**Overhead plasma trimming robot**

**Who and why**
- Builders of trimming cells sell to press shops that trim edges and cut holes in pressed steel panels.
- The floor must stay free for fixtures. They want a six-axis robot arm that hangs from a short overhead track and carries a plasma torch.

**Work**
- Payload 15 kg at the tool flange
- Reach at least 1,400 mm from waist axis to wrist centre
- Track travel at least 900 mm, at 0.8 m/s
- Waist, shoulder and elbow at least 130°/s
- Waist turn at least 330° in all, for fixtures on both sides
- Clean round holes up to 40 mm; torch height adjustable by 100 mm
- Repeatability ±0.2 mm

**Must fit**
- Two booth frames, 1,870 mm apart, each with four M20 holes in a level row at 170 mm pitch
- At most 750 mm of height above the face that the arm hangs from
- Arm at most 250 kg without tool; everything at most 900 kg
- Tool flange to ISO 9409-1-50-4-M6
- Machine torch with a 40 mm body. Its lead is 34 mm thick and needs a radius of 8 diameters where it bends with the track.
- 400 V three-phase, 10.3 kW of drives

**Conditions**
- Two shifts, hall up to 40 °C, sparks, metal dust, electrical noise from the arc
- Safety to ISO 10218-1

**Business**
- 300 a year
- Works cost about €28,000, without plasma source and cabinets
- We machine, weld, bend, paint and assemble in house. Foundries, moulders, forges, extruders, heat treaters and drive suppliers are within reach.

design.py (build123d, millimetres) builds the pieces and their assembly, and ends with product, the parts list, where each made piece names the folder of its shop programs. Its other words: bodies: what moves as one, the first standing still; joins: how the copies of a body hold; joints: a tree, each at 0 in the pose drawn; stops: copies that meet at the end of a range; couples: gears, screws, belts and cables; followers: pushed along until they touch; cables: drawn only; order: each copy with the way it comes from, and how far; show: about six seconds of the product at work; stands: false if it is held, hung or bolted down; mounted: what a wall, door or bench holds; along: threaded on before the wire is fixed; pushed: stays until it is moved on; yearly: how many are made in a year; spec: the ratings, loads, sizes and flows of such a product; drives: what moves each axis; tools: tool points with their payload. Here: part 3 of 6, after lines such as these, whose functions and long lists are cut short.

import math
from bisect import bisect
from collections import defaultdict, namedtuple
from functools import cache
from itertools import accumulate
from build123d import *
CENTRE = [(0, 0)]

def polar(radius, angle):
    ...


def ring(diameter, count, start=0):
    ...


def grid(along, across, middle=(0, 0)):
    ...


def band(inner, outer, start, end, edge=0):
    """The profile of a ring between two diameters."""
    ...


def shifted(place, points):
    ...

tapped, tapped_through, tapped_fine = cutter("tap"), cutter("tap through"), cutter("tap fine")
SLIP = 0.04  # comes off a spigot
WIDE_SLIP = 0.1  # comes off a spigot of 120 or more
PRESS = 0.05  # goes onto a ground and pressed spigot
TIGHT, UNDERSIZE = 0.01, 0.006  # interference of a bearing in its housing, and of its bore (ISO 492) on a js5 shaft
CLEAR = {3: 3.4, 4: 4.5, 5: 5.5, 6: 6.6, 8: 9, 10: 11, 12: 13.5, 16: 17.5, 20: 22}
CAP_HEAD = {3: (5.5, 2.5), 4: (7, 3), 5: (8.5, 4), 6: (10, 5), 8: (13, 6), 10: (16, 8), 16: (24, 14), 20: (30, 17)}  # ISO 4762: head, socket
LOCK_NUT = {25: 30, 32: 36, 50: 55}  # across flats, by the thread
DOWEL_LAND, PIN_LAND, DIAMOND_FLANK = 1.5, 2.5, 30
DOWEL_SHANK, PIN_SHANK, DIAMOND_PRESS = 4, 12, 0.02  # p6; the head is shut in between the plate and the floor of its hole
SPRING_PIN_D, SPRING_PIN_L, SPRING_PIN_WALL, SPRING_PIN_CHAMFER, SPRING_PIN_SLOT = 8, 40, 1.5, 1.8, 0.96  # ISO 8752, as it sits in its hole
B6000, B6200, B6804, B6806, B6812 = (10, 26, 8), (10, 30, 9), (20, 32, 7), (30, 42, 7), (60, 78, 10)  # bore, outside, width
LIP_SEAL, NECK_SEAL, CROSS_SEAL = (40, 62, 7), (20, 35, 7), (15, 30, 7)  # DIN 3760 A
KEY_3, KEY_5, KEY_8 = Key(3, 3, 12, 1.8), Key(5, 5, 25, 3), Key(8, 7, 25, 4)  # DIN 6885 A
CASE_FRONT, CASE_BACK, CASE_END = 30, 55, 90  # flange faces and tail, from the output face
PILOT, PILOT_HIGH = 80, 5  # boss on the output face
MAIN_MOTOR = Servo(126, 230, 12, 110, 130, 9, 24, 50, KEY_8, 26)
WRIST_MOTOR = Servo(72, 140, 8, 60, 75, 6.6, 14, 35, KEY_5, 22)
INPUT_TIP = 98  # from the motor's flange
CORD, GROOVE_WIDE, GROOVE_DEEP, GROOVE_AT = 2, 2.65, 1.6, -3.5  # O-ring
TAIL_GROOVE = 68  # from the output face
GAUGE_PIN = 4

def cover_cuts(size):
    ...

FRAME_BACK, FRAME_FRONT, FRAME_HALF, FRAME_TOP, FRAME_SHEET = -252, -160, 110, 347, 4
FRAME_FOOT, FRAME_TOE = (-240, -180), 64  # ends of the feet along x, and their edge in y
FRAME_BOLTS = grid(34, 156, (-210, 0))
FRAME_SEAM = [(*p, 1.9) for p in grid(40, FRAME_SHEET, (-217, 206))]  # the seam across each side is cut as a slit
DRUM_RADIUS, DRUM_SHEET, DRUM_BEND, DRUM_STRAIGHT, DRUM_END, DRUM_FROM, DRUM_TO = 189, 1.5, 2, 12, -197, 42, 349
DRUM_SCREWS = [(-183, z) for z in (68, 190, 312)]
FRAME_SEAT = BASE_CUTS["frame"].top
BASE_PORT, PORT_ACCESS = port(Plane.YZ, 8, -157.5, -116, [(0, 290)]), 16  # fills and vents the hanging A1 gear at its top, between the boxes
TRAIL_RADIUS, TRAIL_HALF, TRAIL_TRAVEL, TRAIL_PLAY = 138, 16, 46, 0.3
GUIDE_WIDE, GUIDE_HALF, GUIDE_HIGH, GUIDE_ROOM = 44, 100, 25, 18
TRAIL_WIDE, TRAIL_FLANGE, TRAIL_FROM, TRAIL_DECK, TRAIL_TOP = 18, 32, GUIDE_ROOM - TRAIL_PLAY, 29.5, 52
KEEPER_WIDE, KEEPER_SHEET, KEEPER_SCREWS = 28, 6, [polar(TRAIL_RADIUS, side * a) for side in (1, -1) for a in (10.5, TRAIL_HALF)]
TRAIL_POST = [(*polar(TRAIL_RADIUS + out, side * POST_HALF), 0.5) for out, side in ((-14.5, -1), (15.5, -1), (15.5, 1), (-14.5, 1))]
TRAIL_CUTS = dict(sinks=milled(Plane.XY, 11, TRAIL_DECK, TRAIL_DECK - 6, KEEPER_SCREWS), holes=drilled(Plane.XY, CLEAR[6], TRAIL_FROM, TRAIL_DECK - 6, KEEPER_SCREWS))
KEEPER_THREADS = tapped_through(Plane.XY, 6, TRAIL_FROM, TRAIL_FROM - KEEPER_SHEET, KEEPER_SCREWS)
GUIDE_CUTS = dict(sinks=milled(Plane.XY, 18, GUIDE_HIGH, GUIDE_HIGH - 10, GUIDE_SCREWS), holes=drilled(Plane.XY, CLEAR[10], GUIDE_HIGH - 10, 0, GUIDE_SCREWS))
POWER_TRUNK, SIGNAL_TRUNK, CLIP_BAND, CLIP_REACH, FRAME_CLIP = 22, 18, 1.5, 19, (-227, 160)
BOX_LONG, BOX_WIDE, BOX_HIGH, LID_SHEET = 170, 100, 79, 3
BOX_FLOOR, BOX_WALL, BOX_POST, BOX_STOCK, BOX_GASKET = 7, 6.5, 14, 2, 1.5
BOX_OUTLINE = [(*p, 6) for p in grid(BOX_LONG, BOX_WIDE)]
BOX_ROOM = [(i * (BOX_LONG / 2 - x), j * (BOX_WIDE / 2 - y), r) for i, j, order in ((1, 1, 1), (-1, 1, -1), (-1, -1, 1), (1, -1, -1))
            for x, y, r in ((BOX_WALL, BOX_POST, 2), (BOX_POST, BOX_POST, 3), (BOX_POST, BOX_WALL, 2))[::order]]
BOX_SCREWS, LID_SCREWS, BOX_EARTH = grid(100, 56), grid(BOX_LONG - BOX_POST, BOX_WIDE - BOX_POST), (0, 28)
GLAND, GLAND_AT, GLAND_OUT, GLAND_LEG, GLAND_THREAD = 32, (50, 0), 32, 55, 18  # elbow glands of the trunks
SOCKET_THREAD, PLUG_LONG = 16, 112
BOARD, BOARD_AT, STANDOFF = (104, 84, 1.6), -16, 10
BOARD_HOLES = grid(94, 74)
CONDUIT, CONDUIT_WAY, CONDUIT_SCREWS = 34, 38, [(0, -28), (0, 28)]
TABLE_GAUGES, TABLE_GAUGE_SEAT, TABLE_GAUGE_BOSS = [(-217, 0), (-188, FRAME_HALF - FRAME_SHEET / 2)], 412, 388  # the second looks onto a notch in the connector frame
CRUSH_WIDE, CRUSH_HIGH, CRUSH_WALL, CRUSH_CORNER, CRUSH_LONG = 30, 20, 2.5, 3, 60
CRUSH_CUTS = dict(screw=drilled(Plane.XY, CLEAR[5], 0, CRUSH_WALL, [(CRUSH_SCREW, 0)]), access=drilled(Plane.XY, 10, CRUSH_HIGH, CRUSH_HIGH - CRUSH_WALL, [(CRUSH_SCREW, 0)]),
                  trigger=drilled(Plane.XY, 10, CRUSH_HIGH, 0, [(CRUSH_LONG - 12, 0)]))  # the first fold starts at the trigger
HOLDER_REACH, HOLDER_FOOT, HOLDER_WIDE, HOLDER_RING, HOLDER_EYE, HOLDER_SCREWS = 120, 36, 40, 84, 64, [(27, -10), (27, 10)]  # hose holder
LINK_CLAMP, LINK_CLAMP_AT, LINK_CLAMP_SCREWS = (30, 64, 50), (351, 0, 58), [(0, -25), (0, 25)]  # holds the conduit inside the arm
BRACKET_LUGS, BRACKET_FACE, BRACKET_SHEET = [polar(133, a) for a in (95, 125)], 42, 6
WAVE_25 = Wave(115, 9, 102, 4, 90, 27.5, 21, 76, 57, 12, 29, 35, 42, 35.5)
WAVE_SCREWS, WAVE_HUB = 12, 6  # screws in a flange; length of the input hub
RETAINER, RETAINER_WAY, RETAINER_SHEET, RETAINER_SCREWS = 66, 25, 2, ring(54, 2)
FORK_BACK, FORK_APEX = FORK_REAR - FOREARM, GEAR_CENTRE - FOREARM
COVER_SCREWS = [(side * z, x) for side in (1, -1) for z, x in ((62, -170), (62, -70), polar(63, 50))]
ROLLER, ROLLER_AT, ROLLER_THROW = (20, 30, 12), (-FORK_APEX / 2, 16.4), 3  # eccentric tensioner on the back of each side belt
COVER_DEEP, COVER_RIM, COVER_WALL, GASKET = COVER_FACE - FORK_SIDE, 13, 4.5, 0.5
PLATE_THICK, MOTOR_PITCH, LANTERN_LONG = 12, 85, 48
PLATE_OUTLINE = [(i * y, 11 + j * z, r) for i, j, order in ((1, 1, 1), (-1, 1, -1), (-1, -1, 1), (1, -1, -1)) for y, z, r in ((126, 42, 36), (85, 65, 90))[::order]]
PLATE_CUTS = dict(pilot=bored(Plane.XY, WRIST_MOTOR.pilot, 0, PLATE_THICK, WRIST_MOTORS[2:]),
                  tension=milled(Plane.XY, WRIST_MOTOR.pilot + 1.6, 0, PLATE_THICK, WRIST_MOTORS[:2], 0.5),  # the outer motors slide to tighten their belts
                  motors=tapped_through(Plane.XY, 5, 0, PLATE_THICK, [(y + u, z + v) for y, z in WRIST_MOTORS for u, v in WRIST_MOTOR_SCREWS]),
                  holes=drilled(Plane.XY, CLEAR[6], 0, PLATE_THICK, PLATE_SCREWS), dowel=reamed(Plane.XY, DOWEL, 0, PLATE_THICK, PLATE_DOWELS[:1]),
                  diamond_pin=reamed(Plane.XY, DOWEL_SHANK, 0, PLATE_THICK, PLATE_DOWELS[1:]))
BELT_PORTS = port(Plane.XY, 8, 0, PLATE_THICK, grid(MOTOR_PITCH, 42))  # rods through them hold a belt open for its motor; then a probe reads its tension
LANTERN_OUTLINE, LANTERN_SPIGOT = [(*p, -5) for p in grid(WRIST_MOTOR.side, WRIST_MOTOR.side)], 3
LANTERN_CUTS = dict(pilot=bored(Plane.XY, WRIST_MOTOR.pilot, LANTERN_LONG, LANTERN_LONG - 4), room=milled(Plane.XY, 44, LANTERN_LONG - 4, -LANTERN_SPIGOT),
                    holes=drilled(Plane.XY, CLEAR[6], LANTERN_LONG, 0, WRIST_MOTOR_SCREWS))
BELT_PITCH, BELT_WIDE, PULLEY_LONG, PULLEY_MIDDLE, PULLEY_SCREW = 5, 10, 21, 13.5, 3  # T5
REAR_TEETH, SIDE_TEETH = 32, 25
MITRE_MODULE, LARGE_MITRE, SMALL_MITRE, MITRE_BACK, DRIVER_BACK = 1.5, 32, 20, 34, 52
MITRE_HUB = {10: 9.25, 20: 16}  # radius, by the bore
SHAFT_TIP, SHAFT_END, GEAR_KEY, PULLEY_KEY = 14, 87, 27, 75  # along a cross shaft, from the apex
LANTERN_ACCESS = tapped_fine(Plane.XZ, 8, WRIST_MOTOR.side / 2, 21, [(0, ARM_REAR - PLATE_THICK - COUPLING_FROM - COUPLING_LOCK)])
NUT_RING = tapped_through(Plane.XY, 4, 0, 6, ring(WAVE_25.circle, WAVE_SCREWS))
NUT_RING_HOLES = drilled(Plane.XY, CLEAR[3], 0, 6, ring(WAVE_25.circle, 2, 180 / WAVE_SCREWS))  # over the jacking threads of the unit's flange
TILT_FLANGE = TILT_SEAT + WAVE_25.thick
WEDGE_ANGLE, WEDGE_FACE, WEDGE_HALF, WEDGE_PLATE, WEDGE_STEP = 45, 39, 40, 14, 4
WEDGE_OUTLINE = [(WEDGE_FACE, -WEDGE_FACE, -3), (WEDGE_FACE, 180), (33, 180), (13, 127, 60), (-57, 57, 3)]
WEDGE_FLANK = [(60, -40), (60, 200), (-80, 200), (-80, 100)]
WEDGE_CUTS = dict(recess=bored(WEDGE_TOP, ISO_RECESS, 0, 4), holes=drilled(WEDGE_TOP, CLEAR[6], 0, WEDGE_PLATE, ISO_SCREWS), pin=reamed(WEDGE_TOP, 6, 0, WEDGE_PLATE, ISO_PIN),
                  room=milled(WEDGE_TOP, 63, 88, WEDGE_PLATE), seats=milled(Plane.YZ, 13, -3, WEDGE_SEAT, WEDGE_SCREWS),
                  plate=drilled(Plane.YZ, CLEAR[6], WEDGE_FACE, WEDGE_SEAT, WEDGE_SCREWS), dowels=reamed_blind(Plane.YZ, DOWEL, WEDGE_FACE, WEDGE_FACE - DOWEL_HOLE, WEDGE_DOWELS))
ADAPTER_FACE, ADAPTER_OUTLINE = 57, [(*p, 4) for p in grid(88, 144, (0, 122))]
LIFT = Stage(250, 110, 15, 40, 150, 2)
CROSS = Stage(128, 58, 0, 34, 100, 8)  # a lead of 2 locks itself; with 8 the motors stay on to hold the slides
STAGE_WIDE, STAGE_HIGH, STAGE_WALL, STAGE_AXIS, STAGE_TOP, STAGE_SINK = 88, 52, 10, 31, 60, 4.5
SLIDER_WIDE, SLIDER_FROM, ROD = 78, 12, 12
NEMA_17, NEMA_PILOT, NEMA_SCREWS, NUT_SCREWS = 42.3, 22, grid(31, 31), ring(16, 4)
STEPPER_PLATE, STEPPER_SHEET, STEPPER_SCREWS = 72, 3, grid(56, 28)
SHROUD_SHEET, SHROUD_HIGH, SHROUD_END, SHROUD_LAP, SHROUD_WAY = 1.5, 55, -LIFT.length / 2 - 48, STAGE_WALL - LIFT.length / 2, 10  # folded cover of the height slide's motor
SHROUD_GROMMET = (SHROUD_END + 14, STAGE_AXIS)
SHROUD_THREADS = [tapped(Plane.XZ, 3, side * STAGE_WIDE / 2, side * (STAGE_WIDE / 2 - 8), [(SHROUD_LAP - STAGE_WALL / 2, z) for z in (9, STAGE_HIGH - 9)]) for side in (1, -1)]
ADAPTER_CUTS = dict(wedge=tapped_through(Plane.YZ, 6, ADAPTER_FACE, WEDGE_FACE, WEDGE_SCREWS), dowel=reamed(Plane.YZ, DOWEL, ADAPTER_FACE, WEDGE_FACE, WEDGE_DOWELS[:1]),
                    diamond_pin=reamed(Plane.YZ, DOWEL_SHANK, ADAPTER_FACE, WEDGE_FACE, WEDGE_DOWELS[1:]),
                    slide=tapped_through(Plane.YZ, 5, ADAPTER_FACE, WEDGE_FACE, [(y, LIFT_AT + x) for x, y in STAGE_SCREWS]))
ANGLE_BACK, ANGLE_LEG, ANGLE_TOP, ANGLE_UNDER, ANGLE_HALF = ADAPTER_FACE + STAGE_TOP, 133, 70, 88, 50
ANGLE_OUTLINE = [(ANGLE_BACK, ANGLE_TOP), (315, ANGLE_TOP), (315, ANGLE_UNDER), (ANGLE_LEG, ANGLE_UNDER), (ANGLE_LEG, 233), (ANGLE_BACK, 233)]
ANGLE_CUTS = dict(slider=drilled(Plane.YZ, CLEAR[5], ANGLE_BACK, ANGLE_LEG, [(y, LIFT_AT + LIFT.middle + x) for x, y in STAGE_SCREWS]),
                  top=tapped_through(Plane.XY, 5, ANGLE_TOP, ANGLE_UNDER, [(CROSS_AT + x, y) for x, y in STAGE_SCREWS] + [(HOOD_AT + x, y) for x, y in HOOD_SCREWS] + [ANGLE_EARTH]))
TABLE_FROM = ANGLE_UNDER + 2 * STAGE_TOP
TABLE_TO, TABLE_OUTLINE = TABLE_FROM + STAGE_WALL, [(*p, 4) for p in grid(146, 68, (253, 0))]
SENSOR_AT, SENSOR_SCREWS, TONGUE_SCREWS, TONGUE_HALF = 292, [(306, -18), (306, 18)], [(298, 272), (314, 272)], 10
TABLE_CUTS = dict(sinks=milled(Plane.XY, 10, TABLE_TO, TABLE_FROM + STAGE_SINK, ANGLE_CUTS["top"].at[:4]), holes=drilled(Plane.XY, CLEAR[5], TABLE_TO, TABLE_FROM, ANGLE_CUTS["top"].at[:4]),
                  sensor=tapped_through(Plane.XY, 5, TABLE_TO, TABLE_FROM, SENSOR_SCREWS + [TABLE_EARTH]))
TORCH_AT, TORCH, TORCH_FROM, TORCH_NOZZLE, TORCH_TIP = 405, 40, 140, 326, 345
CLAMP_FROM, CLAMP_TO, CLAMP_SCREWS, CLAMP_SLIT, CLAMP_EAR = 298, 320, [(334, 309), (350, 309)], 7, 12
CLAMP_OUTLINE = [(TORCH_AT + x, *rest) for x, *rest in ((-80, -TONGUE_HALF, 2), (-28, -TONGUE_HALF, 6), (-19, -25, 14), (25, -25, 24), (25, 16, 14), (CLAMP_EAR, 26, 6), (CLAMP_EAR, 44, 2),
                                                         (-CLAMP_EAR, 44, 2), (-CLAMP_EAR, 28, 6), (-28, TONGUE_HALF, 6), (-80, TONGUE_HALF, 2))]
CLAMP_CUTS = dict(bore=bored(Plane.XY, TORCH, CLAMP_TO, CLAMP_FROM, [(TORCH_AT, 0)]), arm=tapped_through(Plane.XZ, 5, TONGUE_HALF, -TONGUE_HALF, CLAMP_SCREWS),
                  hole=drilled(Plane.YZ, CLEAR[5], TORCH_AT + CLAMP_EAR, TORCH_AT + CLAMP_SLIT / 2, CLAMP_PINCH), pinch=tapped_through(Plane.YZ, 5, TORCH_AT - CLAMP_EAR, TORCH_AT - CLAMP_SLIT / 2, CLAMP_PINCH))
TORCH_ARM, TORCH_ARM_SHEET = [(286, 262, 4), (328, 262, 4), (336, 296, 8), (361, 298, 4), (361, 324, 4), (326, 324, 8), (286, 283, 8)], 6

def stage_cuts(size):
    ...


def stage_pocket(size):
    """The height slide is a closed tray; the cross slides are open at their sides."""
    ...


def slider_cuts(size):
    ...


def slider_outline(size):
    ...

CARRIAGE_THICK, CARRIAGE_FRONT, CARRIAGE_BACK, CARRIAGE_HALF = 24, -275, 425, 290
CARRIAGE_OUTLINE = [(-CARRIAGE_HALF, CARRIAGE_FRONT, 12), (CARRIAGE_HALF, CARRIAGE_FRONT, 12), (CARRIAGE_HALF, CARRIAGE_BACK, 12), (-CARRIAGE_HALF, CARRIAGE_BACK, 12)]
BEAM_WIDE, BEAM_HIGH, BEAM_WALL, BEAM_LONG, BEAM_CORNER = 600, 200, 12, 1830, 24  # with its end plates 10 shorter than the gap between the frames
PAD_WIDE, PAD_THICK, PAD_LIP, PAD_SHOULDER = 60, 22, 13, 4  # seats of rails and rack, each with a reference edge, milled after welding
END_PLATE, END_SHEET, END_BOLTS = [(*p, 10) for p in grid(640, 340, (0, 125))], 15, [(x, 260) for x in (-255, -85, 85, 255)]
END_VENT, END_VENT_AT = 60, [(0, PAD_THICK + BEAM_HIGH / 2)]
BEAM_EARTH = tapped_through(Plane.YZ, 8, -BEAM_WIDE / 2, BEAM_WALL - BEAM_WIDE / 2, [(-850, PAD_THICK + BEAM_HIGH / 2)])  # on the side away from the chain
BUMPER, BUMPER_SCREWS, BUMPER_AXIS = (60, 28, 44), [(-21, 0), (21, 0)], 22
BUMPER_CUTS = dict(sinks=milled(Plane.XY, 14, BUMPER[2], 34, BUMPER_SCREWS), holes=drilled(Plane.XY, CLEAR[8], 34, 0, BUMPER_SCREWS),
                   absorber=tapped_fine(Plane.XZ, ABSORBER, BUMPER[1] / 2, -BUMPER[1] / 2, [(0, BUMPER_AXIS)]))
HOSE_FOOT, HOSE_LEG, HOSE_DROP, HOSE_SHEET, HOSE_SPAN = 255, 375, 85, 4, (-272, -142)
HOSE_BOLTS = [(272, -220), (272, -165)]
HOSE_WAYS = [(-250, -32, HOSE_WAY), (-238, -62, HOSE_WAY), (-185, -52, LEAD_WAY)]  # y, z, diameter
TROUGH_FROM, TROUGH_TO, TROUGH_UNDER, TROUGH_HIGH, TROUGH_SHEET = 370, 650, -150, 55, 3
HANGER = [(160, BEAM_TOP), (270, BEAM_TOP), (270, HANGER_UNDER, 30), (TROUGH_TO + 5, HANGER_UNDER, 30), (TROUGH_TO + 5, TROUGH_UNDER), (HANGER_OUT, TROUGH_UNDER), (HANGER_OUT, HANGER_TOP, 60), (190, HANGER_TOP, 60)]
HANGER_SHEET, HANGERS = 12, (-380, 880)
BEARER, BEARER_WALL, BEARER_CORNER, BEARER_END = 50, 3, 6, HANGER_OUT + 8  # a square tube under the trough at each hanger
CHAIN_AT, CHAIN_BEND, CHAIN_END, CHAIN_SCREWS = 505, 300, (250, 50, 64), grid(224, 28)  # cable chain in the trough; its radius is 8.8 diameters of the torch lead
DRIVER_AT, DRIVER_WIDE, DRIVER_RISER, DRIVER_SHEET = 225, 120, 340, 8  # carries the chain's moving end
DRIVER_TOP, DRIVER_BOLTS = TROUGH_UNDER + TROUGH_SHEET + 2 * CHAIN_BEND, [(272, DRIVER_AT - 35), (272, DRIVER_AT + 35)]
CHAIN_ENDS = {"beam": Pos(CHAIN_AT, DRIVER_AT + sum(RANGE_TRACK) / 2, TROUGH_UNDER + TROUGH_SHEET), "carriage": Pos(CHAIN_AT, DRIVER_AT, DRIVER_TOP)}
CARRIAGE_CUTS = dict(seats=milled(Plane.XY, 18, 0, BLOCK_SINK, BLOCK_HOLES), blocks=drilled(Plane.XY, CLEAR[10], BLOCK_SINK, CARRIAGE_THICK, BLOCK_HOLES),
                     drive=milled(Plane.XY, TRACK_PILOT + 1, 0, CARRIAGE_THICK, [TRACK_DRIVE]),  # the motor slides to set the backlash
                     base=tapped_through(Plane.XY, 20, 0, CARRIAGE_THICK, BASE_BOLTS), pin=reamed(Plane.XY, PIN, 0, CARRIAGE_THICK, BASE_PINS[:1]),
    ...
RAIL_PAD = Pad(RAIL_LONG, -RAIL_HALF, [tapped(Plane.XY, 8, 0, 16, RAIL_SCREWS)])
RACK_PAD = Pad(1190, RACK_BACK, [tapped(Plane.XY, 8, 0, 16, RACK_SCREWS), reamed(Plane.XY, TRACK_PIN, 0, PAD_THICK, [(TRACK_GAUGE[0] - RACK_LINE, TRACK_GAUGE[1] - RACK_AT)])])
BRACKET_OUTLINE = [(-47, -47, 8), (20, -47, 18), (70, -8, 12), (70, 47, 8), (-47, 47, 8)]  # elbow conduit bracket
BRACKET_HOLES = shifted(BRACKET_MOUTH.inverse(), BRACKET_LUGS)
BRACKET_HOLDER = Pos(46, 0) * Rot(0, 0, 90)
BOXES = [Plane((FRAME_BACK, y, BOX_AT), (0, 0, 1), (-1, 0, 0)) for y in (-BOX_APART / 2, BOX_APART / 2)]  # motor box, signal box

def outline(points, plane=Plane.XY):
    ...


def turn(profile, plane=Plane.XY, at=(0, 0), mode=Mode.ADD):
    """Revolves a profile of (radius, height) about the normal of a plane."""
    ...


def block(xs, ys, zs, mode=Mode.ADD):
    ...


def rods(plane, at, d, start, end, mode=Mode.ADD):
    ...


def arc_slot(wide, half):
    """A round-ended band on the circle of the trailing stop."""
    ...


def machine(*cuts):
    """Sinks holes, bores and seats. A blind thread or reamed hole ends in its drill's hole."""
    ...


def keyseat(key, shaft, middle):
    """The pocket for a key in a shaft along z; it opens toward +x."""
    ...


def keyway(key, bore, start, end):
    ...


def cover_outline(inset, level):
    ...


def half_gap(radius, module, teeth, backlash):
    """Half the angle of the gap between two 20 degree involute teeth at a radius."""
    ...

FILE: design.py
# ======================================================================================== milled pieces
def make_stop_guide():
    with BuildPart() as guide:
        extrude(arc_slot(GUIDE_WIDE, GUIDE_HALF), GUIDE_HIGH)
        extrude(arc_slot(TRAIL_WIDE + 2 * TRAIL_PLAY, TRAIL_HALF + TRAIL_TRAVEL), GUIDE_HIGH, mode=Mode.SUBTRACT)
        extrude(arc_slot(KEEPER_WIDE + 2, TRAIL_HALF + TRAIL_TRAVEL), GUIDE_ROOM, mode=Mode.SUBTRACT)
        machine(*GUIDE_CUTS.values())
    return guide.part


def make_trailing_stop():
    with BuildPart() as stop:
        extrude(Pos(0, 0, TRAIL_FROM) * arc_slot(TRAIL_WIDE, TRAIL_HALF), TRAIL_DECK - TRAIL_FROM)
        extrude(Pos(0, 0, GUIDE_HIGH + TRAIL_PLAY) * arc_slot(TRAIL_FLANGE, TRAIL_HALF), TRAIL_DECK - GUIDE_HIGH - TRAIL_PLAY)
        extrude(outline(TRAIL_POST, Plane.XY.offset(TRAIL_DECK)), TRAIL_TOP - TRAIL_DECK)
        machine(*TRAIL_CUTS.values())
    return stop.part


def make_stop_keeper():
    with BuildPart() as keeper:
        extrude(Pos(0, 0, KEEPER_THREADS.bottom) * arc_slot(KEEPER_WIDE, TRAIL_HALF), KEEPER_SHEET)
        machine(KEEPER_THREADS)
    return keeper.part


def make_crush_tube():
    with BuildPart() as tube:
        with BuildSketch(Plane.YZ):
            with Locations((0, CRUSH_HIGH / 2)):
                RectangleRounded(CRUSH_WIDE, CRUSH_HIGH, CRUSH_CORNER)
                RectangleRounded(CRUSH_WIDE - 2 * CRUSH_WALL, CRUSH_HIGH - 2 * CRUSH_WALL, CRUSH_CORNER - CRUSH_WALL, mode=Mode.SUBTRACT)
        extrude(amount=CRUSH_LONG)
        machine(*CRUSH_CUTS.values())
    return tube.part


def make_motor_plate():
    with BuildPart() as plate:
        extrude(outline(PLATE_OUTLINE), PLATE_THICK)
        machine(*PLATE_CUTS.values(), BELT_PORTS)
    return plate.part


def make_motor_lantern():
    with BuildPart() as lantern:
        extrude(outline(LANTERN_OUTLINE), LANTERN_LONG)
        rods(Plane.XY, CENTRE, WRIST_MOTOR.pilot - SLIP, -LANTERN_SPIGOT, 0)
        machine(*LANTERN_CUTS.values(), LANTERN_ACCESS)
    return lantern.part


def make_head_wedge():
    with BuildPart() as wedge:
        extrude(outline(WEDGE_OUTLINE, Plane.XZ), WEDGE_HALF, both=True)
        for side in (1, -1):
            extrude(outline(WEDGE_FLANK, Plane.XZ.offset(side * WEDGE_HALF)), -side * WEDGE_STEP, mode=Mode.SUBTRACT)
        machine(*WEDGE_CUTS.values())
    return wedge.part


def make_head_adapter():
    with BuildPart() as adapter:
        extrude(outline(ADAPTER_OUTLINE, Plane.YZ.offset(WEDGE_FACE)), ADAPTER_FACE - WEDGE_FACE)
        machine(*ADAPTER_CUTS.values())
    return adapter.part


def stage_frame(size, *more):
    with BuildPart() as frame:
        extrude(outline(grid(size.length, STAGE_WIDE)), STAGE_HIGH)
        extrude(outline(stage_pocket(size), Plane.XY.offset(STAGE_WALL)), STAGE_HIGH, mode=Mode.SUBTRACT)
        machine(*stage_cuts(size).values(), *more)
    return frame.part


def stage_slider(size):
    with BuildPart() as slider:
        extrude(outline(slider_outline(size), Plane.XY.offset(SLIDER_FROM)), STAGE_TOP - SLIDER_FROM)
        machine(*slider_cuts(size).values())
    return slider.part


def make_height_frame():
    return stage_frame(LIFT, *SHROUD_THREADS)


def make_height_slider():
    return stage_slider(LIFT)


def make_cross_frame():
    return stage_frame(CROSS)


def make_cross_slider():
    return stage_slider(CROSS)


def guide_rod(size):
    with BuildPart() as rod:
        rods(Plane.XY, CENTRE, ROD, -size.length / 2, size.length / 2)
    return rod.part


def make_height_rod():
    return guide_rod(LIFT)


def make_cross_rod():
    return guide_rod(CROSS)


def make_head_angle():
    with BuildPart() as angle:
        extrude(outline(ANGLE_OUTLINE, Plane.XZ), ANGLE_HALF, both=True)
        machine(*ANGLE_CUTS.values())
    return angle.part


def make_torch_table():
    with BuildPart() as table:
        extrude(outline(TABLE_OUTLINE, Plane.XY.offset(TABLE_FROM)), TABLE_TO - TABLE_FROM)
        machine(*TABLE_CUTS.values())
    return table.part


def make_torch_clamp():
    with BuildPart() as clamp:
        extrude(outline(CLAMP_OUTLINE, Plane.XY.offset(CLAMP_FROM)), CLAMP_TO - CLAMP_FROM)
        block((TORCH_AT - CLAMP_SLIT / 2, TORCH_AT + CLAMP_SLIT / 2), (0, 50), (CLAMP_FROM, CLAMP_TO), Mode.SUBTRACT)
        machine(*CLAMP_CUTS.values())
    return clamp.part


def make_bumper_block():
    with BuildPart() as bumper:
        extrude(outline([(*p, 3) for p in grid(*BUMPER[:2])]), BUMPER[2])
        machine(*BUMPER_CUTS.values())
    return bumper.part


def make_carriage_plate():
    with BuildPart() as plate:
        extrude(outline(CARRIAGE_OUTLINE), CARRIAGE_THICK)
        machine(*CARRIAGE_CUTS.values())
    return plate.part


def make_beam():
    with BuildPart() as beam:
        with BuildSketch(Plane.XZ):
            with Locations((0, PAD_THICK + BEAM_HIGH / 2)):
                RectangleRounded(BEAM_WIDE, BEAM_HIGH, BEAM_CORNER)
                RectangleRounded(BEAM_WIDE - 2 * BEAM_WALL, BEAM_HIGH - 2 * BEAM_WALL, BEAM_CORNER - BEAM_WALL, mode=Mode.SUBTRACT)
        extrude(amount=BEAM_LONG / 2, both=True)
        machine(BEAM_EARTH)
    return beam.part


def track_pad(size):
    back, ends = size.edge - PAD_LIP, (-size.long / 2, size.long / 2)
    with BuildPart() as pad:
        block((back, back + PAD_WIDE), ends, (0, PAD_THICK))
        block((back, size.edge), ends, (-PAD_SHOULDER, 0))
        machine(*size.cuts)
    return pad.part


def make_rail_pad():
    return track_pad(RAIL_PAD)


def make_rack_pad():
    return track_pad(RACK_PAD)


# ======================================================================================== sheet pieces
def strip(path, sheet, plane, bend=1):
    """The section of a sheet that lies to the left of a square-cornered path; each bend's inner radius is so many thicknesses."""
    ways = [(Vector(b) - Vector(a)).normalized() for a, b in zip(path, path[1:])]
    left = [Vector(-way.Y, way.X) * sheet for way in ways]
    shifts = [left[0], *(a + b for a, b in zip(left, left[1:])), left[-1]]
    inner = [(p[0] + s.X, p[1] + s.Y) for p, s in zip(path, shifts)]
    radii = [(bend + 1 if a.cross(b).Z > 0 else bend) * sheet for a, b in zip(ways, ways[1:])]
    return outline([path[0], *((*p, r) for p, r in zip(path[1:], radii)), path[-1], inner[-1], *[(*p, (2 * bend + 1) * sheet - r) for p, r in zip(inner[1:], radii)][::-1], inner[0]], plane)


def drum_layout():
    """Half the rolled angle of the base cover, and the centre of the bend into its flange."""
    reach, y = DRUM_RADIUS + DRUM_SHEET + DRUM_BEND, FRAME_HALF + DRUM_SHEET + DRUM_BEND
    far = math.hypot(reach, DRUM_STRAIGHT)
    return 180 - math.degrees(math.asin(y / far) + math.atan2(DRUM_STRAIGHT, reach)), (-math.sqrt(far ** 2 - y ** 2), y)


def make_base_cover():
    rolled, centre = drum_layout()
    with BuildPart() as cover:
        with BuildSketch(Plane.XY.offset(DRUM_FROM)):
            with BuildLine():
                for skin in (0, DRUM_SHEET):
                    bend = DRUM_BEND + DRUM_SHEET - skin
                    ThreePointArc(*(polar(DRUM_RADIUS + skin, a) for a in (-rolled, 0, rolled)))
                    for side in (1, -1):
                        arc = [Vector(centre[0], side * centre[1]) - Vector(polar(bend, side * a)) for a in (rolled, (rolled + 90) / 2, 90)]
                        Line(polar(DRUM_RADIUS + skin, side * rolled), arc[0])
                        ThreePointArc(*arc)
                        Line(arc[2], (DRUM_END, arc[2].Y))
                for side in (1, -1):
                    Line((DRUM_END, side * FRAME_HALF), (DRUM_END, side * (FRAME_HALF + DRUM_SHEET)))
            make_face()
        extrude(amount=DRUM_TO - DRUM_FROM)
        rods(Plane.XZ, DRUM_SCREWS, CLEAR[5], -DRUM_RADIUS, DRUM_RADIUS, Mode.SUBTRACT)
    return cover.part


FRAME_THREADS = [*(tapped_through(Plane.XZ, 4, side * FRAME_HALF, side * (FRAME_HALF - FRAME_SHEET), DRUM_SCREWS + [FRAME_CLIP]) for side in (1, -1)),
                 *(tapped_through(box, 4, 0, -FRAME_SHEET, BOX_SCREWS) for box in BOXES)]


def make_connector_frame():
    with BuildPart() as frame:
        start = FRAME_SEAT + 2 * FRAME_SHEET
        extrude(strip([(FRAME_FRONT, FRAME_HALF), (FRAME_BACK, FRAME_HALF), (FRAME_BACK, -FRAME_HALF), (FRAME_FRONT, -FRAME_HALF)], FRAME_SHEET, Plane.XY.offset(start + 1)), FRAME_TOP - start - 1)
        foot = extrude(strip([(FRAME_TOE, FRAME_SEAT), (FRAME_HALF, FRAME_SEAT), (FRAME_HALF, start + 2)], FRAME_SHEET, Plane.YZ.offset(FRAME_FOOT[0])), FRAME_FOOT[1] - FRAME_FOOT[0])
        mirror(foot, Plane.XZ)
        rods(Plane.XY, FRAME_BOLTS, CLEAR[8], FRAME_SEAT, start, Mode.SUBTRACT)
        for box in BOXES:
            rods(box, [GLAND_AT], GLAND + 1, 0, -FRAME_SHEET, Mode.SUBTRACT)
        extrude(outline(FRAME_SEAM, Plane.XZ), FRAME_HALF, both=True, mode=Mode.SUBTRACT)
        rods(Plane.YZ, BASE_PORT.at, PORT_ACCESS, FRAME_BACK, FRAME_BACK + FRAME_SHEET, Mode.SUBTRACT)
        extrude(outline(grid(GAUGE_PIN + 0.5, 2 * FRAME_SHEET, TABLE_GAUGES[1]), Plane.XY.offset(FRAME_TOP)), -6, mode=Mode.SUBTRACT)  # notch for the setting pin of A1
        machine(*FRAME_THREADS)
    return frame.part


def make_box_lid():
    with BuildPart() as lid:
        extrude(outline(BOX_OUTLINE), LID_SHEET)
        rods(Plane.XY, LID_SCREWS, CLEAR[4], 0, LID_SHEET, Mode.SUBTRACT)
    return lid.part


def make_box_gasket():
    with BuildPart() as gasket:
        extrude(outline(BOX_OUTLINE), BOX_GASKET)
        extrude(outline(BOX_ROOM), BOX_GASKET, mode=Mode.SUBTRACT)
        rods(Plane.XY, LID_SCREWS, CLEAR[4], 0, BOX_GASKET, Mode.SUBTRACT)
    return gasket.part


def make_cable_trough():
    rim = TROUGH_UNDER + TROUGH_HIGH
    with BuildPart() as trough:
        extrude(strip([(TROUGH_FROM, rim), (TROUGH_FROM, TROUGH_UNDER), (TROUGH_TO, TROUGH_UNDER), (TROUGH_TO, rim)], TROUGH_SHEET, Plane.XZ), BEAM_LONG / 2, both=True)
        rods(Plane(CHAIN_ENDS["beam"]), CHAIN_SCREWS, CLEAR[6], -TROUGH_SHEET, 0, Mode.SUBTRACT)
    return trough.part


def make_trough_hanger():
    with BuildPart() as hanger:
        extrude(outline(HANGER), HANGER_SHEET)
    return hanger.part


def make_trough_bearer():
    with BuildPart() as bearer:
        with BuildSketch(Plane.YZ.offset(TROUGH_FROM)):
            RectangleRounded(BEARER, BEARER, BEARER_CORNER)
            RectangleRounded(BEARER - 2 * BEARER_WALL, BEARER - 2 * BEARER_WALL, BEARER_CORNER - BEARER_WALL, mode=Mode.SUBTRACT)
        extrude(amount=BEARER_END - TROUGH_FROM)
    return bearer.part


def make_chain_driver():
    shelf = DRIVER_TOP - DRIVER_SHEET
    path = [(HOSE_FOOT, -DRIVER_SHEET), (DRIVER_RISER, -DRIVER_SHEET), (DRIVER_RISER, shelf), (CHAIN_AT + CHAIN_END[0] / 2, shelf)]
    with BuildPart() as driver:
        extrude(strip(path, DRIVER_SHEET, Plane.XZ.offset(-DRIVER_AT), bend=1.5), DRIVER_WIDE / 2, both=True)
        rods(Plane.XY, DRIVER_BOLTS, CLEAR[8], -DRIVER_SHEET, 0, Mode.SUBTRACT)
        rods(Plane(CHAIN_ENDS["carriage"]), CHAIN_SCREWS, CLEAR[6], -DRIVER_SHEET, 0, Mode.SUBTRACT)
    return driver.part


def make_hose_holder():
    with BuildPart() as holder:
        extrude(strip([(0, HOLDER_REACH), (0, 0), (HOLDER_FOOT, 0)], HOSE_SHEET, Plane.XZ), HOLDER_WIDE / 2, both=True)
        rods(Plane.YZ, [(0, HOLDER_REACH)], HOLDER_RING, 0, HOSE_SHEET)
        rods(Plane.YZ, [(0, HOLDER_REACH)], HOLDER_EYE, 0, HOSE_SHEET, Mode.SUBTRACT)
        rods(Plane.XY, HOLDER_SCREWS, CLEAR[6], 0, HOSE_SHEET, Mode.SUBTRACT)
    return holder.part


def make_hose_bracket():
    with BuildPart() as bracket:
        extrude(strip([(HOSE_LEG, -HOSE_DROP), (HOSE_LEG, 0), (HOSE_FOOT, 0)], HOSE_SHEET, Plane.XZ.offset(-HOSE_SPAN[1])), HOSE_SPAN[1] - HOSE_SPAN[0])
        rods(Plane.XY, HOSE_BOLTS, CLEAR[8], -HOSE_SHEET, 0, Mode.SUBTRACT)
        for y, z, d in HOSE_WAYS:
            rods(Plane.YZ, [(y, z)], d, HOSE_LEG - HOSE_SHEET, HOSE_LEG, Mode.SUBTRACT)
    return bracket.part


def make_beam_end_plate():
    with BuildPart() as plate:
        extrude(outline(END_PLATE), END_SHEET)
        rods(Plane.XY, END_BOLTS, CLEAR[20], 0, END_SHEET, Mode.SUBTRACT)
        rods(Plane.XY, END_VENT_AT, END_VENT, 0, END_SHEET, Mode.SUBTRACT)
    return plate.part

BRACKET_THREADS = tapped_through(Plane.XY, 6, 0, BRACKET_SHEET, CONDUIT_SCREWS + shifted(BRACKET_HOLDER, HOLDER_SCREWS))
BRACKET_EARTH = tapped_through(Plane.XY, 5, 0, BRACKET_SHEET, [(-32, -8)])


def make_conduit_bracket():
    with BuildPart() as bracket:
        extrude(outline(BRACKET_OUTLINE), BRACKET_SHEET)
        rods(Plane.XY, CENTRE, CONDUIT_WAY, 0, BRACKET_SHEET, Mode.SUBTRACT)
        rods(Plane.XY, BRACKET_HOLES, CLEAR[8], 0, BRACKET_SHEET, Mode.SUBTRACT)
        machine(BRACKET_THREADS, BRACKET_EARTH)
    return bracket.part


def make_bearing_retainer():
    with BuildPart() as retainer:
        turn(band(RETAINER_WAY, RETAINER, 0, RETAINER_SHEET))
        rods(Plane.XY, RETAINER_SCREWS, CLEAR[4], 0, RETAINER_SHEET, Mode.SUBTRACT)
    return retainer.part


def make_nut_ring():
    with BuildPart() as nuts:
        turn(band(WAVE_25.body + 0.6, WAVE_25.flange, NUT_RING.top, NUT_RING.bottom))
        machine(NUT_RING, NUT_RING_HOLES)
    return nuts.part


def make_stepper_plate():
    with BuildPart() as plate:
        extrude(outline([(*p, 3) for p in grid(STEPPER_PLATE, NEMA_17)]), STEPPER_SHEET)
        for at, d in ((CENTRE, NEMA_PILOT + 0.4), (NEMA_SCREWS, CLEAR[3]), (STEPPER_SCREWS, CLEAR[4])):
            rods(Plane.XY, at, d, 0, STEPPER_SHEET, Mode.SUBTRACT)
    return plate.part


def make_stepper_cover():
    side, ends = STAGE_WIDE / 2 + SHROUD_SHEET, STAGE_WIDE / 2 - SHROUD_SHEET - 0.5
    relief, rim = 2 * SHROUD_SHEET + 0.5, -LIFT.length / 2 - 0.5
    with BuildPart() as cover:
        extrude(strip([(SHROUD_LAP, side), (SHROUD_END, side), (SHROUD_END, -side), (SHROUD_LAP, -side)], SHROUD_SHEET, Plane.XY.offset(relief)), SHROUD_HIGH - 2 * relief)
        extrude(strip([(rim, SHROUD_HIGH), (SHROUD_END, SHROUD_HIGH), (SHROUD_END, 0), (rim, 0)], SHROUD_SHEET, Plane.XZ), ends, both=True)
        rods(Plane.XZ, SHROUD_THREADS[0].at, CLEAR[3], -side, side, Mode.SUBTRACT)
        rods(Plane.XZ, [SHROUD_GROMMET], SHROUD_WAY, 0, side, Mode.SUBTRACT)
    return cover.part


def make_cover_gasket():
    with BuildPart() as gasket:
        extrude(cover_outline(0.5, 0), GASKET)
        extrude(cover_outline(COVER_RIM + 1, 0), GASKET, mode=Mode.SUBTRACT)
        rods(Plane.XY, COVER_SCREWS, CLEAR[4], 0, GASKET, Mode.SUBTRACT)
    return gasket.part


def make_torch_arm():
    with BuildPart() as arm:
        extrude(outline(TORCH_ARM), TORCH_ARM_SHEET)
        rods(Plane.XY, TONGUE_SCREWS + CLAMP_SCREWS, CLEAR[5], 0, TORCH_ARM_SHEET, Mode.SUBTRACT)
    return arm.part


def make_resolver_board():
    with BuildPart() as board:
        extrude(outline(grid(*BOARD[:2])), BOARD[2])
        rods(Plane.XY, BOARD_HOLES, 3.2, 0, BOARD[2], Mode.SUBTRACT)
    return board.part


# ======================================================================================== standard parts
def hexagon(level, across, deep, mode):
    with BuildSketch(Plane.XY.offset(level)) as sketch:
        RegularPolygon(across / 2, 6, major_radius=False)
    extrude(sketch.sketch, deep, mode=mode)


def make_cap_screw(thread, length):
    head, socket = CAP_HEAD[thread]
    with BuildPart() as screw:
        turn([(0, -length), (thread / 2, -length, -0.4), (thread / 2, 0), (head / 2, 0), (head / 2, thread, -thread / 10), (0, thread)])
        hexagon(thread, socket, -0.55 * thread, Mode.SUBTRACT)
    return screw.part


def make_set_screw(thread, length):
    with BuildPart() as screw:
        turn([(0, -length), (thread / 2, -length, -0.45), (thread / 2, 0), (0, 0)])
        hexagon(0, thread / 2, -0.4 * length, Mode.SUBTRACT)
    return screw.part


def make_ring(bore, outside, wide, edge=0):
    with BuildPart() as part:
        turn(band(bore, outside, 0, wide, edge))
    return part.part


def make_diamond_pin(d, long, land, seat):
    """The lower half is its round shank; the head bears on two lands that look along y."""
    shank, head, relief = (seat + DIAMOND_PRESS) / 2, (d - SLIP) / 2, land / 2 + d / 2 * math.tan(math.radians(DIAMOND_FLANK))
    with BuildPart() as pin:
        turn([(0, 0), (shank, 0, -seat / 10), (shank, long / 2), (head, long / 2), (head, long, -d / 10), (0, long)])
        with BuildSketch(Plane.XY.offset(long / 2)):
            with PolarLocations(0, 2):
                Polygon((land / 2, -d / 2), (d, -d / 2), (d, d / 2), (land / 2, d / 2), (relief, 0), align=None)
        extrude(amount=long / 2, mode=Mode.SUBTRACT)
    return pin.part


def make_spring_pin():
    with BuildPart() as pin:
        with Locations((0, 0, -SPRING_PIN_L / 2)):
            Cylinder(SPRING_PIN_D / 2, SPRING_PIN_L)
            chamfer(pin.edges().filter_by(GeomType.CIRCLE), SPRING_PIN_CHAMFER, 0.5 * SPRING_PIN_WALL)
            Cylinder(SPRING_PIN_D / 2 - SPRING_PIN_WALL, SPRING_PIN_L, mode=Mode.SUBTRACT)
        with Locations((0, -SPRING_PIN_D / 2, -SPRING_PIN_L / 2)):
            Box(SPRING_PIN_SLOT, SPRING_PIN_D, SPRING_PIN_L, mode=Mode.SUBTRACT)
    return pin.part


def make_sleeve(bore, outside, wide):
    """A needle bearing or a bush, with its running play and its oversize."""
    return make_ring(bore + SLIP, outside + PRESS / 2, wide, 0.4)


def raceway(bore, outside, wide, play=0):
    """The row of balls is drawn as a band on the inner ring, in the outer ring's groove"""
    race, half = bore / 2 + 0.16 * (outside - bore) + play, wide / 5 + play / 3
    return [(race, 0), (race, wide / 2 - half), (race + 1, wide / 2 - half), (race + 1, wide / 2 + half), (race, wide / 2 + half), (race, wide)]


def make_inner_ring(bore, outside, wide):
    with BuildPart() as inner:
        turn([((bore - UNDERSIZE) / 2, 0, -0.4), *raceway(bore, outside, wide), ((bore - UNDERSIZE) / 2, wide, -0.4)])
    return inner.part


def make_outer_ring(bore, outside, wide):
    with BuildPart() as outer:
        turn([(outside / 2, 0, -0.4), *raceway(bore, outside, wide, 0.3), (outside / 2, wide, -0.4)])
    return outer.part


def make_key(key):
    with BuildPart() as part:
        with BuildSketch(Plane((0, 0, 0), (0, 0, 1), (1, 0, 0))):
            SlotOverall(key.long - 0.1, key.wide - 0.02)
        extrude(amount=key.high)
    return part.part


def make_o_ring(bore):
    with BuildPart() as seal:
        Torus((bore + CORD) / 2, CORD / 2)
    return seal.part


def make_snap_ring(size):
    with BuildPart() as snap:
        turn(band(size.groove, size.groove + 2 * size.high, 0, size.thick))
        block((0, size.groove), (-size.high, size.high), (0, size.thick), Mode.SUBTRACT)
    return snap.part


def make_lip_seal(shaft, outside, wide):
    r, rim = shaft / 2, outside / 2
    with BuildPart() as seal:
        turn([(rim, 0, -0.7), (rim, wide, -0.7), (rim - 3, wide), (rim - 3, 2), (r + 2.4, 2), (r + 2.4, 6.6), (r + 1.6, 6.6), (r, 5), (r + 1.4, 2), (r + 1.5, 0)])
    return seal.part


def make_buffer(d, high, thread):
    with BuildPart() as buffer:
        turn([(0, -thread), (thread / 2, -thread, -0.6), (thread / 2, 0), (d / 2, 0), (d / 2, high, 3), (0, high)])
    return buffer.part


def make_standoff():
    with BuildPart() as post:
        hexagon(0, 5.5, STANDOFF, Mode.ADD)
        rods(Plane.XY, CENTRE, 3, -6, 0)
        rods(Plane.XY, CENTRE, 3, STANDOFF - 7, STANDOFF, Mode.SUBTRACT)
    return post.part


def make_grommet(hole, wall):
    r = hole / 2
    with BuildPart() as grommet:
        turn([(r - 1.8, -wall - 2), (r + 2, -wall - 2, 1), (r + 2, -wall), (r, -wall), (r, 0), (r + 2, 0), (r + 2, 2, 1), (r - 1.8, 2)])
    return grommet.part


def make_cable_clip(d):
    eye = (CLIP_REACH, d / 2 + CLIP_BAND)
    with BuildPart() as clip:
        block((-6, CLIP_REACH - 1), (-6, 6), (0, CLIP_BAND))
        turn(band(d, d + 2 * CLIP_BAND, -6, 6), Plane.XZ, eye)
        rods(Plane.XY, CENTRE, CLEAR[5], 0, CLIP_BAND, Mode.SUBTRACT)
    return clip.part


def make_earth_lug(thread):
    rim, neck = thread + 1, thread / 2
    with BuildPart() as terminal:
        extrude(outline([(-rim, -rim, thread), (rim, -rim, neck), (2 * thread, -neck), (2 * thread, neck), (rim, rim, neck), (-rim, rim, thread)]), thread / 4)
        rods(Plane.YZ, [(0, neck + 0.5)], thread + 0.5, 1.75 * thread, 4 * thread)
        rods(Plane.XY, CENTRE, thread + 0.4, 0, thread / 4, Mode.SUBTRACT)
    return terminal.part


def make_trunk_gland():
    """The jacket and screen end under its cap nut; the single cores make the bend."""
    with BuildPart() as gland:
        hexagon(0, LOCK_NUT[GLAND] + 4, -6, Mode.ADD)
        turn(band(0, GLAND + 6, -GLAND_LEG, 20 - GLAND_LEG, 2), Plane.YZ, (0, -GLAND_OUT))
        for d, mode in ((GLAND, Mode.ADD), (GLAND - 7, Mode.SUBTRACT)):
            rods(Plane.XY, CENTRE, d, -GLAND_OUT, GLAND_THREAD, mode)
            with Locations((0, 0, -GLAND_OUT)):
                Sphere(0.72 * d, mode=mode)
            rods(Plane.YZ, [(0, -GLAND_OUT)], d, -GLAND_LEG, 0, mode)
    return gland.part


def make_panel_socket(inlet):
    r = inlet.thread / 2
    with BuildPart() as socket:
        turn([(0, -SOCKET_THREAD), (r, -SOCKET_THREAD, -0.8), (r, 0), (r + 6, 0), (r + 6, 6, -1), (r + 2, 6), (r + 2, 20, -0.8), (r - 2, 20), (r - 2, 8), (0, 8)])
        block((r - 4, r - 1), (-1.5, 1.5), (8, 20))  # key
    return socket.part


def make_lock_nut(thread, high=5):
    with BuildPart() as nut:
        hexagon(0, LOCK_NUT[thread], high, Mode.ADD)
        rods(Plane.XY, CENTRE, thread, 0, high, Mode.SUBTRACT)
    return nut.part


def make_cable_plug(inlet):
    r = inlet.thread / 2
    with BuildPart() as plug:
        turn([(0, 20), (r + 2, 20), (r + 2, 8), (r + 7, 8, -1), (r + 7, 34, -1), (r + 3, 34), (r + 3, 84), (0.85 * r, 92), (0.85 * r, PLUG_LONG, -2), (0, PLUG_LONG)])
    return plug.part


def make_conduit_clamp():
    long, wide, high = LINK_CLAMP
    with BuildPart() as clamp:
        Box(long, wide, high)
        turn([(0, -long / 2), (CONDUIT / 2 + 2, -long / 2), (CONDUIT / 2, 4 - long / 2), (CONDUIT / 2, long / 2 - 4), (CONDUIT / 2 + 2, long / 2), (0, long / 2)], Plane.YZ, mode=Mode.SUBTRACT)
        rods(Plane.XY, LINK_CLAMP_SCREWS, 8, high / 2 - 16, high / 2, Mode.SUBTRACT)
    return clamp.part


def make_conduit_fitting():
    with BuildPart() as fitting:
        extrude(outline([(*p, 16) for p in grid(46, 70)]), 6)
        turn(band(0, 44, 0, 24, 2))
        rods(Plane.XY, CENTRE, CONDUIT + 1, 0, 24, Mode.SUBTRACT)
        rods(Plane.XY, CONDUIT_SCREWS, CLEAR[6], 0, 6, Mode.SUBTRACT)
    return fitting.part


# ======================================================================================== cycloidal reducers: z = 0 on the output face; teeth and pins are not drawn, and discs and cranks ride on the carrier
CARRIER_FRONT, CARRIER_REAR, CARRIER_END, DISCS, DISC_THICK, THROW = 21, 68, 82, (35, 51), 15, 1.3


def make_reducer_case(size):
    bore = size.bore / 2
    with BuildPart() as case:
        turn([(size.output / 2 + 0.3, 3), ((size.nose - WIDE_SLIP) / 2, 3, -1), ((size.nose - WIDE_SLIP) / 2, CASE_FRONT), (size.flange / 2, CASE_FRONT, -1), (size.flange / 2, CASE_BACK, -1), ((size.tail - WIDE_SLIP) / 2, CASE_BACK),
              ((size.tail - WIDE_SLIP) / 2, CASE_END, -1), (bore, CASE_END, -1), (bore, CARRIER_REAR), (bore - 4, CARRIER_REAR), (bore - 4, CARRIER_FRONT), (bore, CARRIER_FRONT), (bore, 7), (size.output / 2 + 0.3, 7)])
        rods(Plane.XY, ring(size.circle, size.screws), CLEAR[size.thread], CASE_FRONT, CASE_BACK, Mode.SUBTRACT)
        rods(Plane.XY, cover_cuts(size)["holes"].at, 6, CASE_END - 16, CASE_END, Mode.SUBTRACT)
        turn(band(size.tail - 2 * GROOVE_DEEP, size.tail, TAIL_GROOVE - GROOVE_WIDE / 2, TAIL_GROOVE + GROOVE_WIDE / 2), mode=Mode.SUBTRACT)
    return case.part


def make_reducer_bearing(size):
    return make_ring(size.output + 0.1, size.bore - SLIP, CARRIER_END - CARRIER_REAR, 1)


def make_reducer_carrier(size):
    with BuildPart() as carrier:
        turn([(24, -PILOT_HIGH), ((PILOT - SLIP) / 2, -PILOT_HIGH, -1), ((PILOT - SLIP) / 2, 0), (size.output / 2, 0, -1), (size.output / 2, CARRIER_FRONT), (24, CARRIER_FRONT)])
        rods(Plane.XY, ring(2 * size.post, 3, 60), 22, CARRIER_FRONT, CARRIER_REAR)
        turn(band(48, size.output, CARRIER_REAR, CARRIER_END))
        rods(Plane.XY, ring(2 * size.crank, 3), 14, 8, CARRIER_END, Mode.SUBTRACT)
        rods(Plane.XY, ring(size.ring, size.count), 10, 0, CARRIER_FRONT - 0.5, Mode.SUBTRACT)
        for seal in size.seals:
            turn(band(seal - GROOVE_WIDE, seal + GROOVE_WIDE, 0, GROOVE_DEEP), mode=Mode.SUBTRACT)
    return carrier.part


def make_reducer_disc(size):
    with BuildPart() as disc:
        turn(band(48, size.bore - 12, 0, DISC_THICK))
        rods(Plane.XY, ring(2 * size.crank, 3), 26, 0, DISC_THICK, Mode.SUBTRACT)
        rods(Plane.XY, ring(2 * size.post, 3, 60), 26, 0, DISC_THICK, Mode.SUBTRACT)
    return disc.part


def make_reducer_crank(size):
    with BuildPart() as crank:
        rods(Plane.XY, CENTRE, 14 - SLIP, 8, CARRIER_END)
        rods(Plane.XY, CENTRE, 2 * size.crank - 25, CARRIER_FRONT + 2, DISCS[0] - 2)  # spur wheel of the first stage
        for z, way in zip(DISCS, (1, -1)):
            rods(Plane.XY, [(way * THROW, 0)], 26 - SLIP, z, z + DISC_THICK)
    return crank.part


def make_input_gear():
    """In the motor's frame: it sits on the keyed shaft, drawn tight by a screw down its middle."""
    with BuildPart() as gear:
        turn([(MAIN_MOTOR.shaft / 2, -4.5), (LIP_SEAL[0] / 2, -4.5), (LIP_SEAL[0] / 2, -56, -2), (12, -56), (12, -INPUT_TIP, -1), (CLEAR[8] / 2, -INPUT_TIP), (CLEAR[8] / 2, -MAIN_MOTOR.reach), (MAIN_MOTOR.shaft / 2, -MAIN_MOTOR.reach)])
        keyway(KEY_8, MAIN_MOTOR.shaft, -MAIN_MOTOR.reach, 0)
    return gear.part


# ======================================================================================== servo motors: z = 0 on the flange, the shaft points to -z
def motor_layout(size):
    """Radius of the room inside; where the stator ends, the brake ends and the rear cap begins."""
    return size.side / 2 - 0.1 * size.side, 0.6 * size.length, 0.76 * size.length, 0.82 * size.length


def motor_plugs(size):
    """Where the power lead and the resolver lead enter their angled plugs."""
    return [(size.side / 2 + size.socket - 2, side * (size.socket / 2 + 2), size.length - 2.2 * size.socket) for side in (1, -1)]


def make_motor_housing(size):
    room, stator, brake, cap = motor_layout(size)
    with BuildPart() as housing:
        extrude(outline([(*p, -0.13 * size.side) for p in grid(size.side, size.side)]), size.length)
        chamfer(housing.edges().group_by(Axis.Z)[-1], 3)
        for x, y in ring(size.circle, 4, 45):  # flutes for the flange screws
            reach = 0.6 * size.side - size.hole
            extrude(outline([(*p, size.hole) for p in grid(2 * reach + 1.8 * size.hole, 2 * reach + 1.8 * size.hole, (x + math.copysign(reach, x), y + math.copysign(reach, y)))], Plane.XY.offset(size.flange)), size.length, mode=Mode.SUBTRACT)
        for z in (2.5 * size.flange, cap):  # seams of the end shields
            with BuildSketch(Plane.XY.offset(z)):
                Rectangle(size.side + 2, size.side + 2)
                Rectangle(size.side - 3, size.side - 3, mode=Mode.SUBTRACT)
            extrude(amount=1.5, mode=Mode.SUBTRACT)
        turn(band(0, size.pilot - SLIP, -3, 1, 0.5))
        for x, y, z in motor_plugs(size):
            rods(Plane.YZ, [(y, size.length - 0.7 * size.socket)], size.socket - 5, room + 1, x)
            turn(band(0, size.socket, z, size.length - 4, 2), at=(x, y))
        rods(Plane.XY, ring(size.circle, 4, 45), size.hole, 0, size.flange, Mode.SUBTRACT)
        journal = size.shaft / 2 + 0.53
        turn([(0, -3), (journal, -3), (journal, 2 * size.flange), (room, 2 * size.flange), (room, brake), (journal, brake), (journal, cap), (room / 1.5, cap), (room / 1.5, size.length - 4), (0, size.length - 4)], mode=Mode.SUBTRACT)
    return housing.part


def make_motor_stator(size):
    room, stator, brake, cap = motor_layout(size)
    with BuildPart() as part:
        turn(band(1.2 * room + 1, 2 * room, 2 * size.flange + 12, stator - 12))
        turn(band(1.2 * room + 5, 2 * room - 5, 2 * size.flange + 2, stator - 2, 2))  # winding heads
    return part.part


def make_motor_brake(size):
    room, stator, brake, cap = motor_layout(size)
    with BuildPart() as part:
        turn(band(size.shaft + 4, 1.8 * room, stator + 5.3, brake))
    return part.part


def make_motor_resolver(size):
    room, stator, brake, cap = motor_layout(size)
    with BuildPart() as part:
        turn(band(size.shaft + 7, room / 0.75, cap, cap + 14))
    return part.part


def make_motor_rotor(size):
    room, stator, brake, cap = motor_layout(size)
    with BuildPart() as rotor:
        turn(band(0, size.shaft, -size.reach, 0, 0.5))
        rods(Plane.XY, CENTRE, size.shaft + 1, -3, cap + 15)
        rods(Plane.XY, CENTRE, 1.2 * room, 2 * size.flange + 12, stator - 12)  # magnets
        rods(Plane.XY, CENTRE, 1.7 * room, stator + 1, stator + 5)  # brake disc
        rods(Plane.XY, CENTRE, size.shaft + 6, cap + 0.3, cap + 13)  # resolver rotor
        keyseat(size.key, size.shaft, -0.57 * size.reach)
        if size.key == KEY_8:
            rods(Plane.XY, CENTRE, 8, -size.reach, 20 - size.reach, Mode.SUBTRACT)
    return rotor.part


# ======================================================================================== strain wave units: z = 0 under the flange, the output looks up
def make_wave_housing(size):
    with BuildPart() as housing:
        turn(band(size.shaft + 0.1, size.body - SLIP, -size.depth, size.height - 4, 0.8))
        turn(band(size.shaft + 0.1, size.flange, 0, size.thick, 0.5))
        rods(Plane.XY, CENTRE, size.output + 0.1, 2, size.height, Mode.SUBTRACT)
        rods(Plane.XY, ring(size.circle, WAVE_SCREWS), CLEAR[size.thread], 0, size.thick, Mode.SUBTRACT)
        rods(Plane.XY, ring(size.circle, 2, 180 / WAVE_SCREWS), 3, 0, size.thick, Mode.SUBTRACT)  # jacking threads
    return housing.part


def make_wave_output(size):
    with BuildPart() as output:
        turn(band(size.shaft + 0.9, size.output - SLIP, 2.3, size.height, 0.5))
        rods(Plane.XY, ring(size.ring, size.count), 4, size.height - 8, size.height, Mode.SUBTRACT)
    return output.part


def make_wave_input(size):
    end = -size.depth - WAVE_HUB
    with BuildPart() as shaft:
        if size.bore:
            turn([(size.bore / 2, end, -0.5), (size.hub / 2, end), (size.hub / 2, -size.depth - 0.3), (size.shaft / 2, -size.depth - 0.3), (size.shaft / 2, size.height - 1), (size.bore / 2, size.height - 1)])
            rods(Plane.XY, ring(size.hub_circle, 6), 3, end, end + 5, Mode.SUBTRACT)
        else:
            rods(Plane.XY, CENTRE, size.shaft, -size.depth - 1, size.height - 1)
            turn(band(0, B6000[0], TILT_FLANGE - SHAFT_END, 0, 0.5))
            keyseat(KEY_3, B6000[0], TILT_FLANGE - PULLEY_KEY)
    return shaft.part


# ======================================================================================== belts, pulleys, mitre gears
def pulley_hub(bore):
    return max(bore / 2 + 6, 14)


def make_pulley(teeth, bore, key=None, flanged=True):
    """One pulley of each pair has lead-ins in place of flanges, so that the belt slides on."""
    tip = teeth * BELT_PITCH / (2 * math.pi) - 0.5
    with BuildPart() as pulley:
        with BuildSketch(Plane.XY.offset(PULLEY_MIDDLE)):
            Circle(tip)
            with PolarLocations(tip, teeth):
                Polygon((0.3, 1.7), (-1.95, 0.9), (-1.95, -0.9), (0.3, -1.7), align=None, mode=Mode.SUBTRACT)
        extrude(amount=BELT_WIDE / 2 + 1, both=True)
        for side in (1, -1):
            if flanged:
                rods(Plane.XY, CENTRE, 2 * tip + 5, PULLEY_MIDDLE + side * 6, PULLEY_MIDDLE + side * 7.5)
            else:
                turn([(tip + r, PULLEY_MIDDLE + side * z) for r, z in ((1, 4), (1, 7), (-2, 7))], mode=Mode.SUBTRACT)
        rods(Plane.XY, CENTRE, 2 * pulley_hub(bore), 0, PULLEY_MIDDLE)
        rods(Plane.XY, CENTRE, bore, 0, PULLEY_LONG, Mode.SUBTRACT)
        if key:
            keyway(key, bore, 0, PULLEY_LONG)
        for plane, at in ((Plane.ZX, (PULLEY_SCREW, 0)), (Plane.YZ, (0, PULLEY_SCREW)))[:1 if key else 2]:
            rods(plane, [at], 4, 0, pulley_hub(bore), Mode.SUBTRACT)
    return pulley.part


def make_belt(teeth, centres):
    pitch = teeth * BELT_PITCH / math.pi
    with BuildPart() as belt:
        with BuildSketch():
            with Locations((centres / 2, 0)):
                SlotCenterToCenter(centres, pitch + 1.2)
                SlotCenterToCenter(centres, pitch - 1, mode=Mode.SUBTRACT)
                with GridLocations(BELT_PITCH, pitch - 2, int(centres / BELT_PITCH) - 4, 2):  # teeth on the free runs only
                    Rectangle(2.2, 1.4)
        extrude(amount=BELT_WIDE / 2, both=True)
    return belt.part


def make_side_belt():
    """The tensioner bends one run inward."""
    pitch, bend, roller = SIDE_TEETH * BELT_PITCH / (2 * math.pi), ROLLER[1] / 2 + 0.6, Vector(ROLLER_AT)
    lean = math.degrees(math.asin((pitch + bend) / roller.length) - math.atan2(roller.Y, roller.X))
    with BuildPart() as belt:
        with BuildSketch():
            for skin, mode in ((0.6, Mode.ADD), (-0.5, Mode.SUBTRACT)):
                r, wrap = pitch + skin, [roller - polar(bend - skin, 90 + a) for a in (-lean, 0, lean)]
                with BuildLine():
                    for x, side, end in ((0, 1, wrap[0]), (-FORK_APEX, -1, wrap[2])):
                        arc = ThreePointArc((x, -r), (x - side * r, 0), Vector(x, 0) + polar(r, 90 - side * lean))
                        Line(arc @ 1, end)
                    ThreePointArc(*wrap)
                    Line((0, -r), (-FORK_APEX, -r))
                make_face(mode=mode)
            with Locations((roller.X, 1 - pitch)):
                with GridLocations(BELT_PITCH, 0, int(-FORK_APEX / BELT_PITCH) - 4, 1):  # teeth on the straight run only
                    Rectangle(2.2, 1.4)
        extrude(amount=BELT_WIDE / 2, both=True)
    return belt.part


def make_tensioner_hub():
    with BuildPart() as hub:
        turn(band(0, ROLLER[0] - 2 * SLIP, 0, ROLLER[2] + 1, 0.3))
        rods(Plane.XY, [(ROLLER_THROW, 0)], CLEAR[6], 0, ROLLER[2] + 1, Mode.SUBTRACT)
        rods(Plane.XY, [(-2 * ROLLER_THROW, 0)], 4, ROLLER[2] - 5, ROLLER[2] + 1, Mode.SUBTRACT)  # for the pin key that turns it
    return hub.part


def make_mitre_gear(teeth, bore, back, screw):
    """Straight teeth on a 45 degree cone whose apex is the origin."""
    pitch, hub = MITRE_MODULE * teeth / 2, MITRE_HUB[bore]
    cone = pitch * math.sqrt(2)
    toe = 1 - 6.5 / cone

    def heel(height, scale=1):  # radius and z on the back cone, so far above the pitch line
        return scale * (pitch + height / math.sqrt(2)), scale * (pitch - height / math.sqrt(2))

    flank = [(h, math.degrees(half_gap(cone + h, MITRE_MODULE, teeth * math.sqrt(2), 0.12)) * math.sqrt(2)) for h in (k * MITRE_MODULE for k in (-1.25, -0.5, 0.25, 1.15))]
    gap = [(h, -a) for h, a in flank[::-1]] + flank
    rim = [(*polar(1.2 * pitch * heel(h)[0] / heel(h)[1], a), 1.2 * pitch) for h, a in gap]
    tool = Solid(Shell([Face(Wire.make_polygon(side)) for side in (rim, *(((0, 0, 0), q, p) for p, q in zip(rim, rim[1:] + rim[:1])))]))
    root, tip = -1.4 * MITRE_MODULE, MITRE_MODULE
    with BuildPart() as gear:
        turn([(bore / 2, heel(root, toe)[1]), heel(root, toe), heel(tip, toe), heel(tip), heel(root), (hub, heel(root)[1]), (hub, back - 1, -0.5), (bore / 2 + 1.8, back - 1), (bore / 2 + 1.8, back), (bore / 2, back)])
        with PolarLocations(0, teeth, 90 / teeth):
            add(tool, mode=Mode.SUBTRACT)
        if bore == B6000[0]:
            keyway(KEY_3, bore, 0, back)
        else:
            rods(Plane.YZ, [(0, screw)], 4, 0, hub, Mode.SUBTRACT)
        rods(Plane.ZX, [(screw, 0)], 4, 0, hub, Mode.SUBTRACT)
    return gear.part
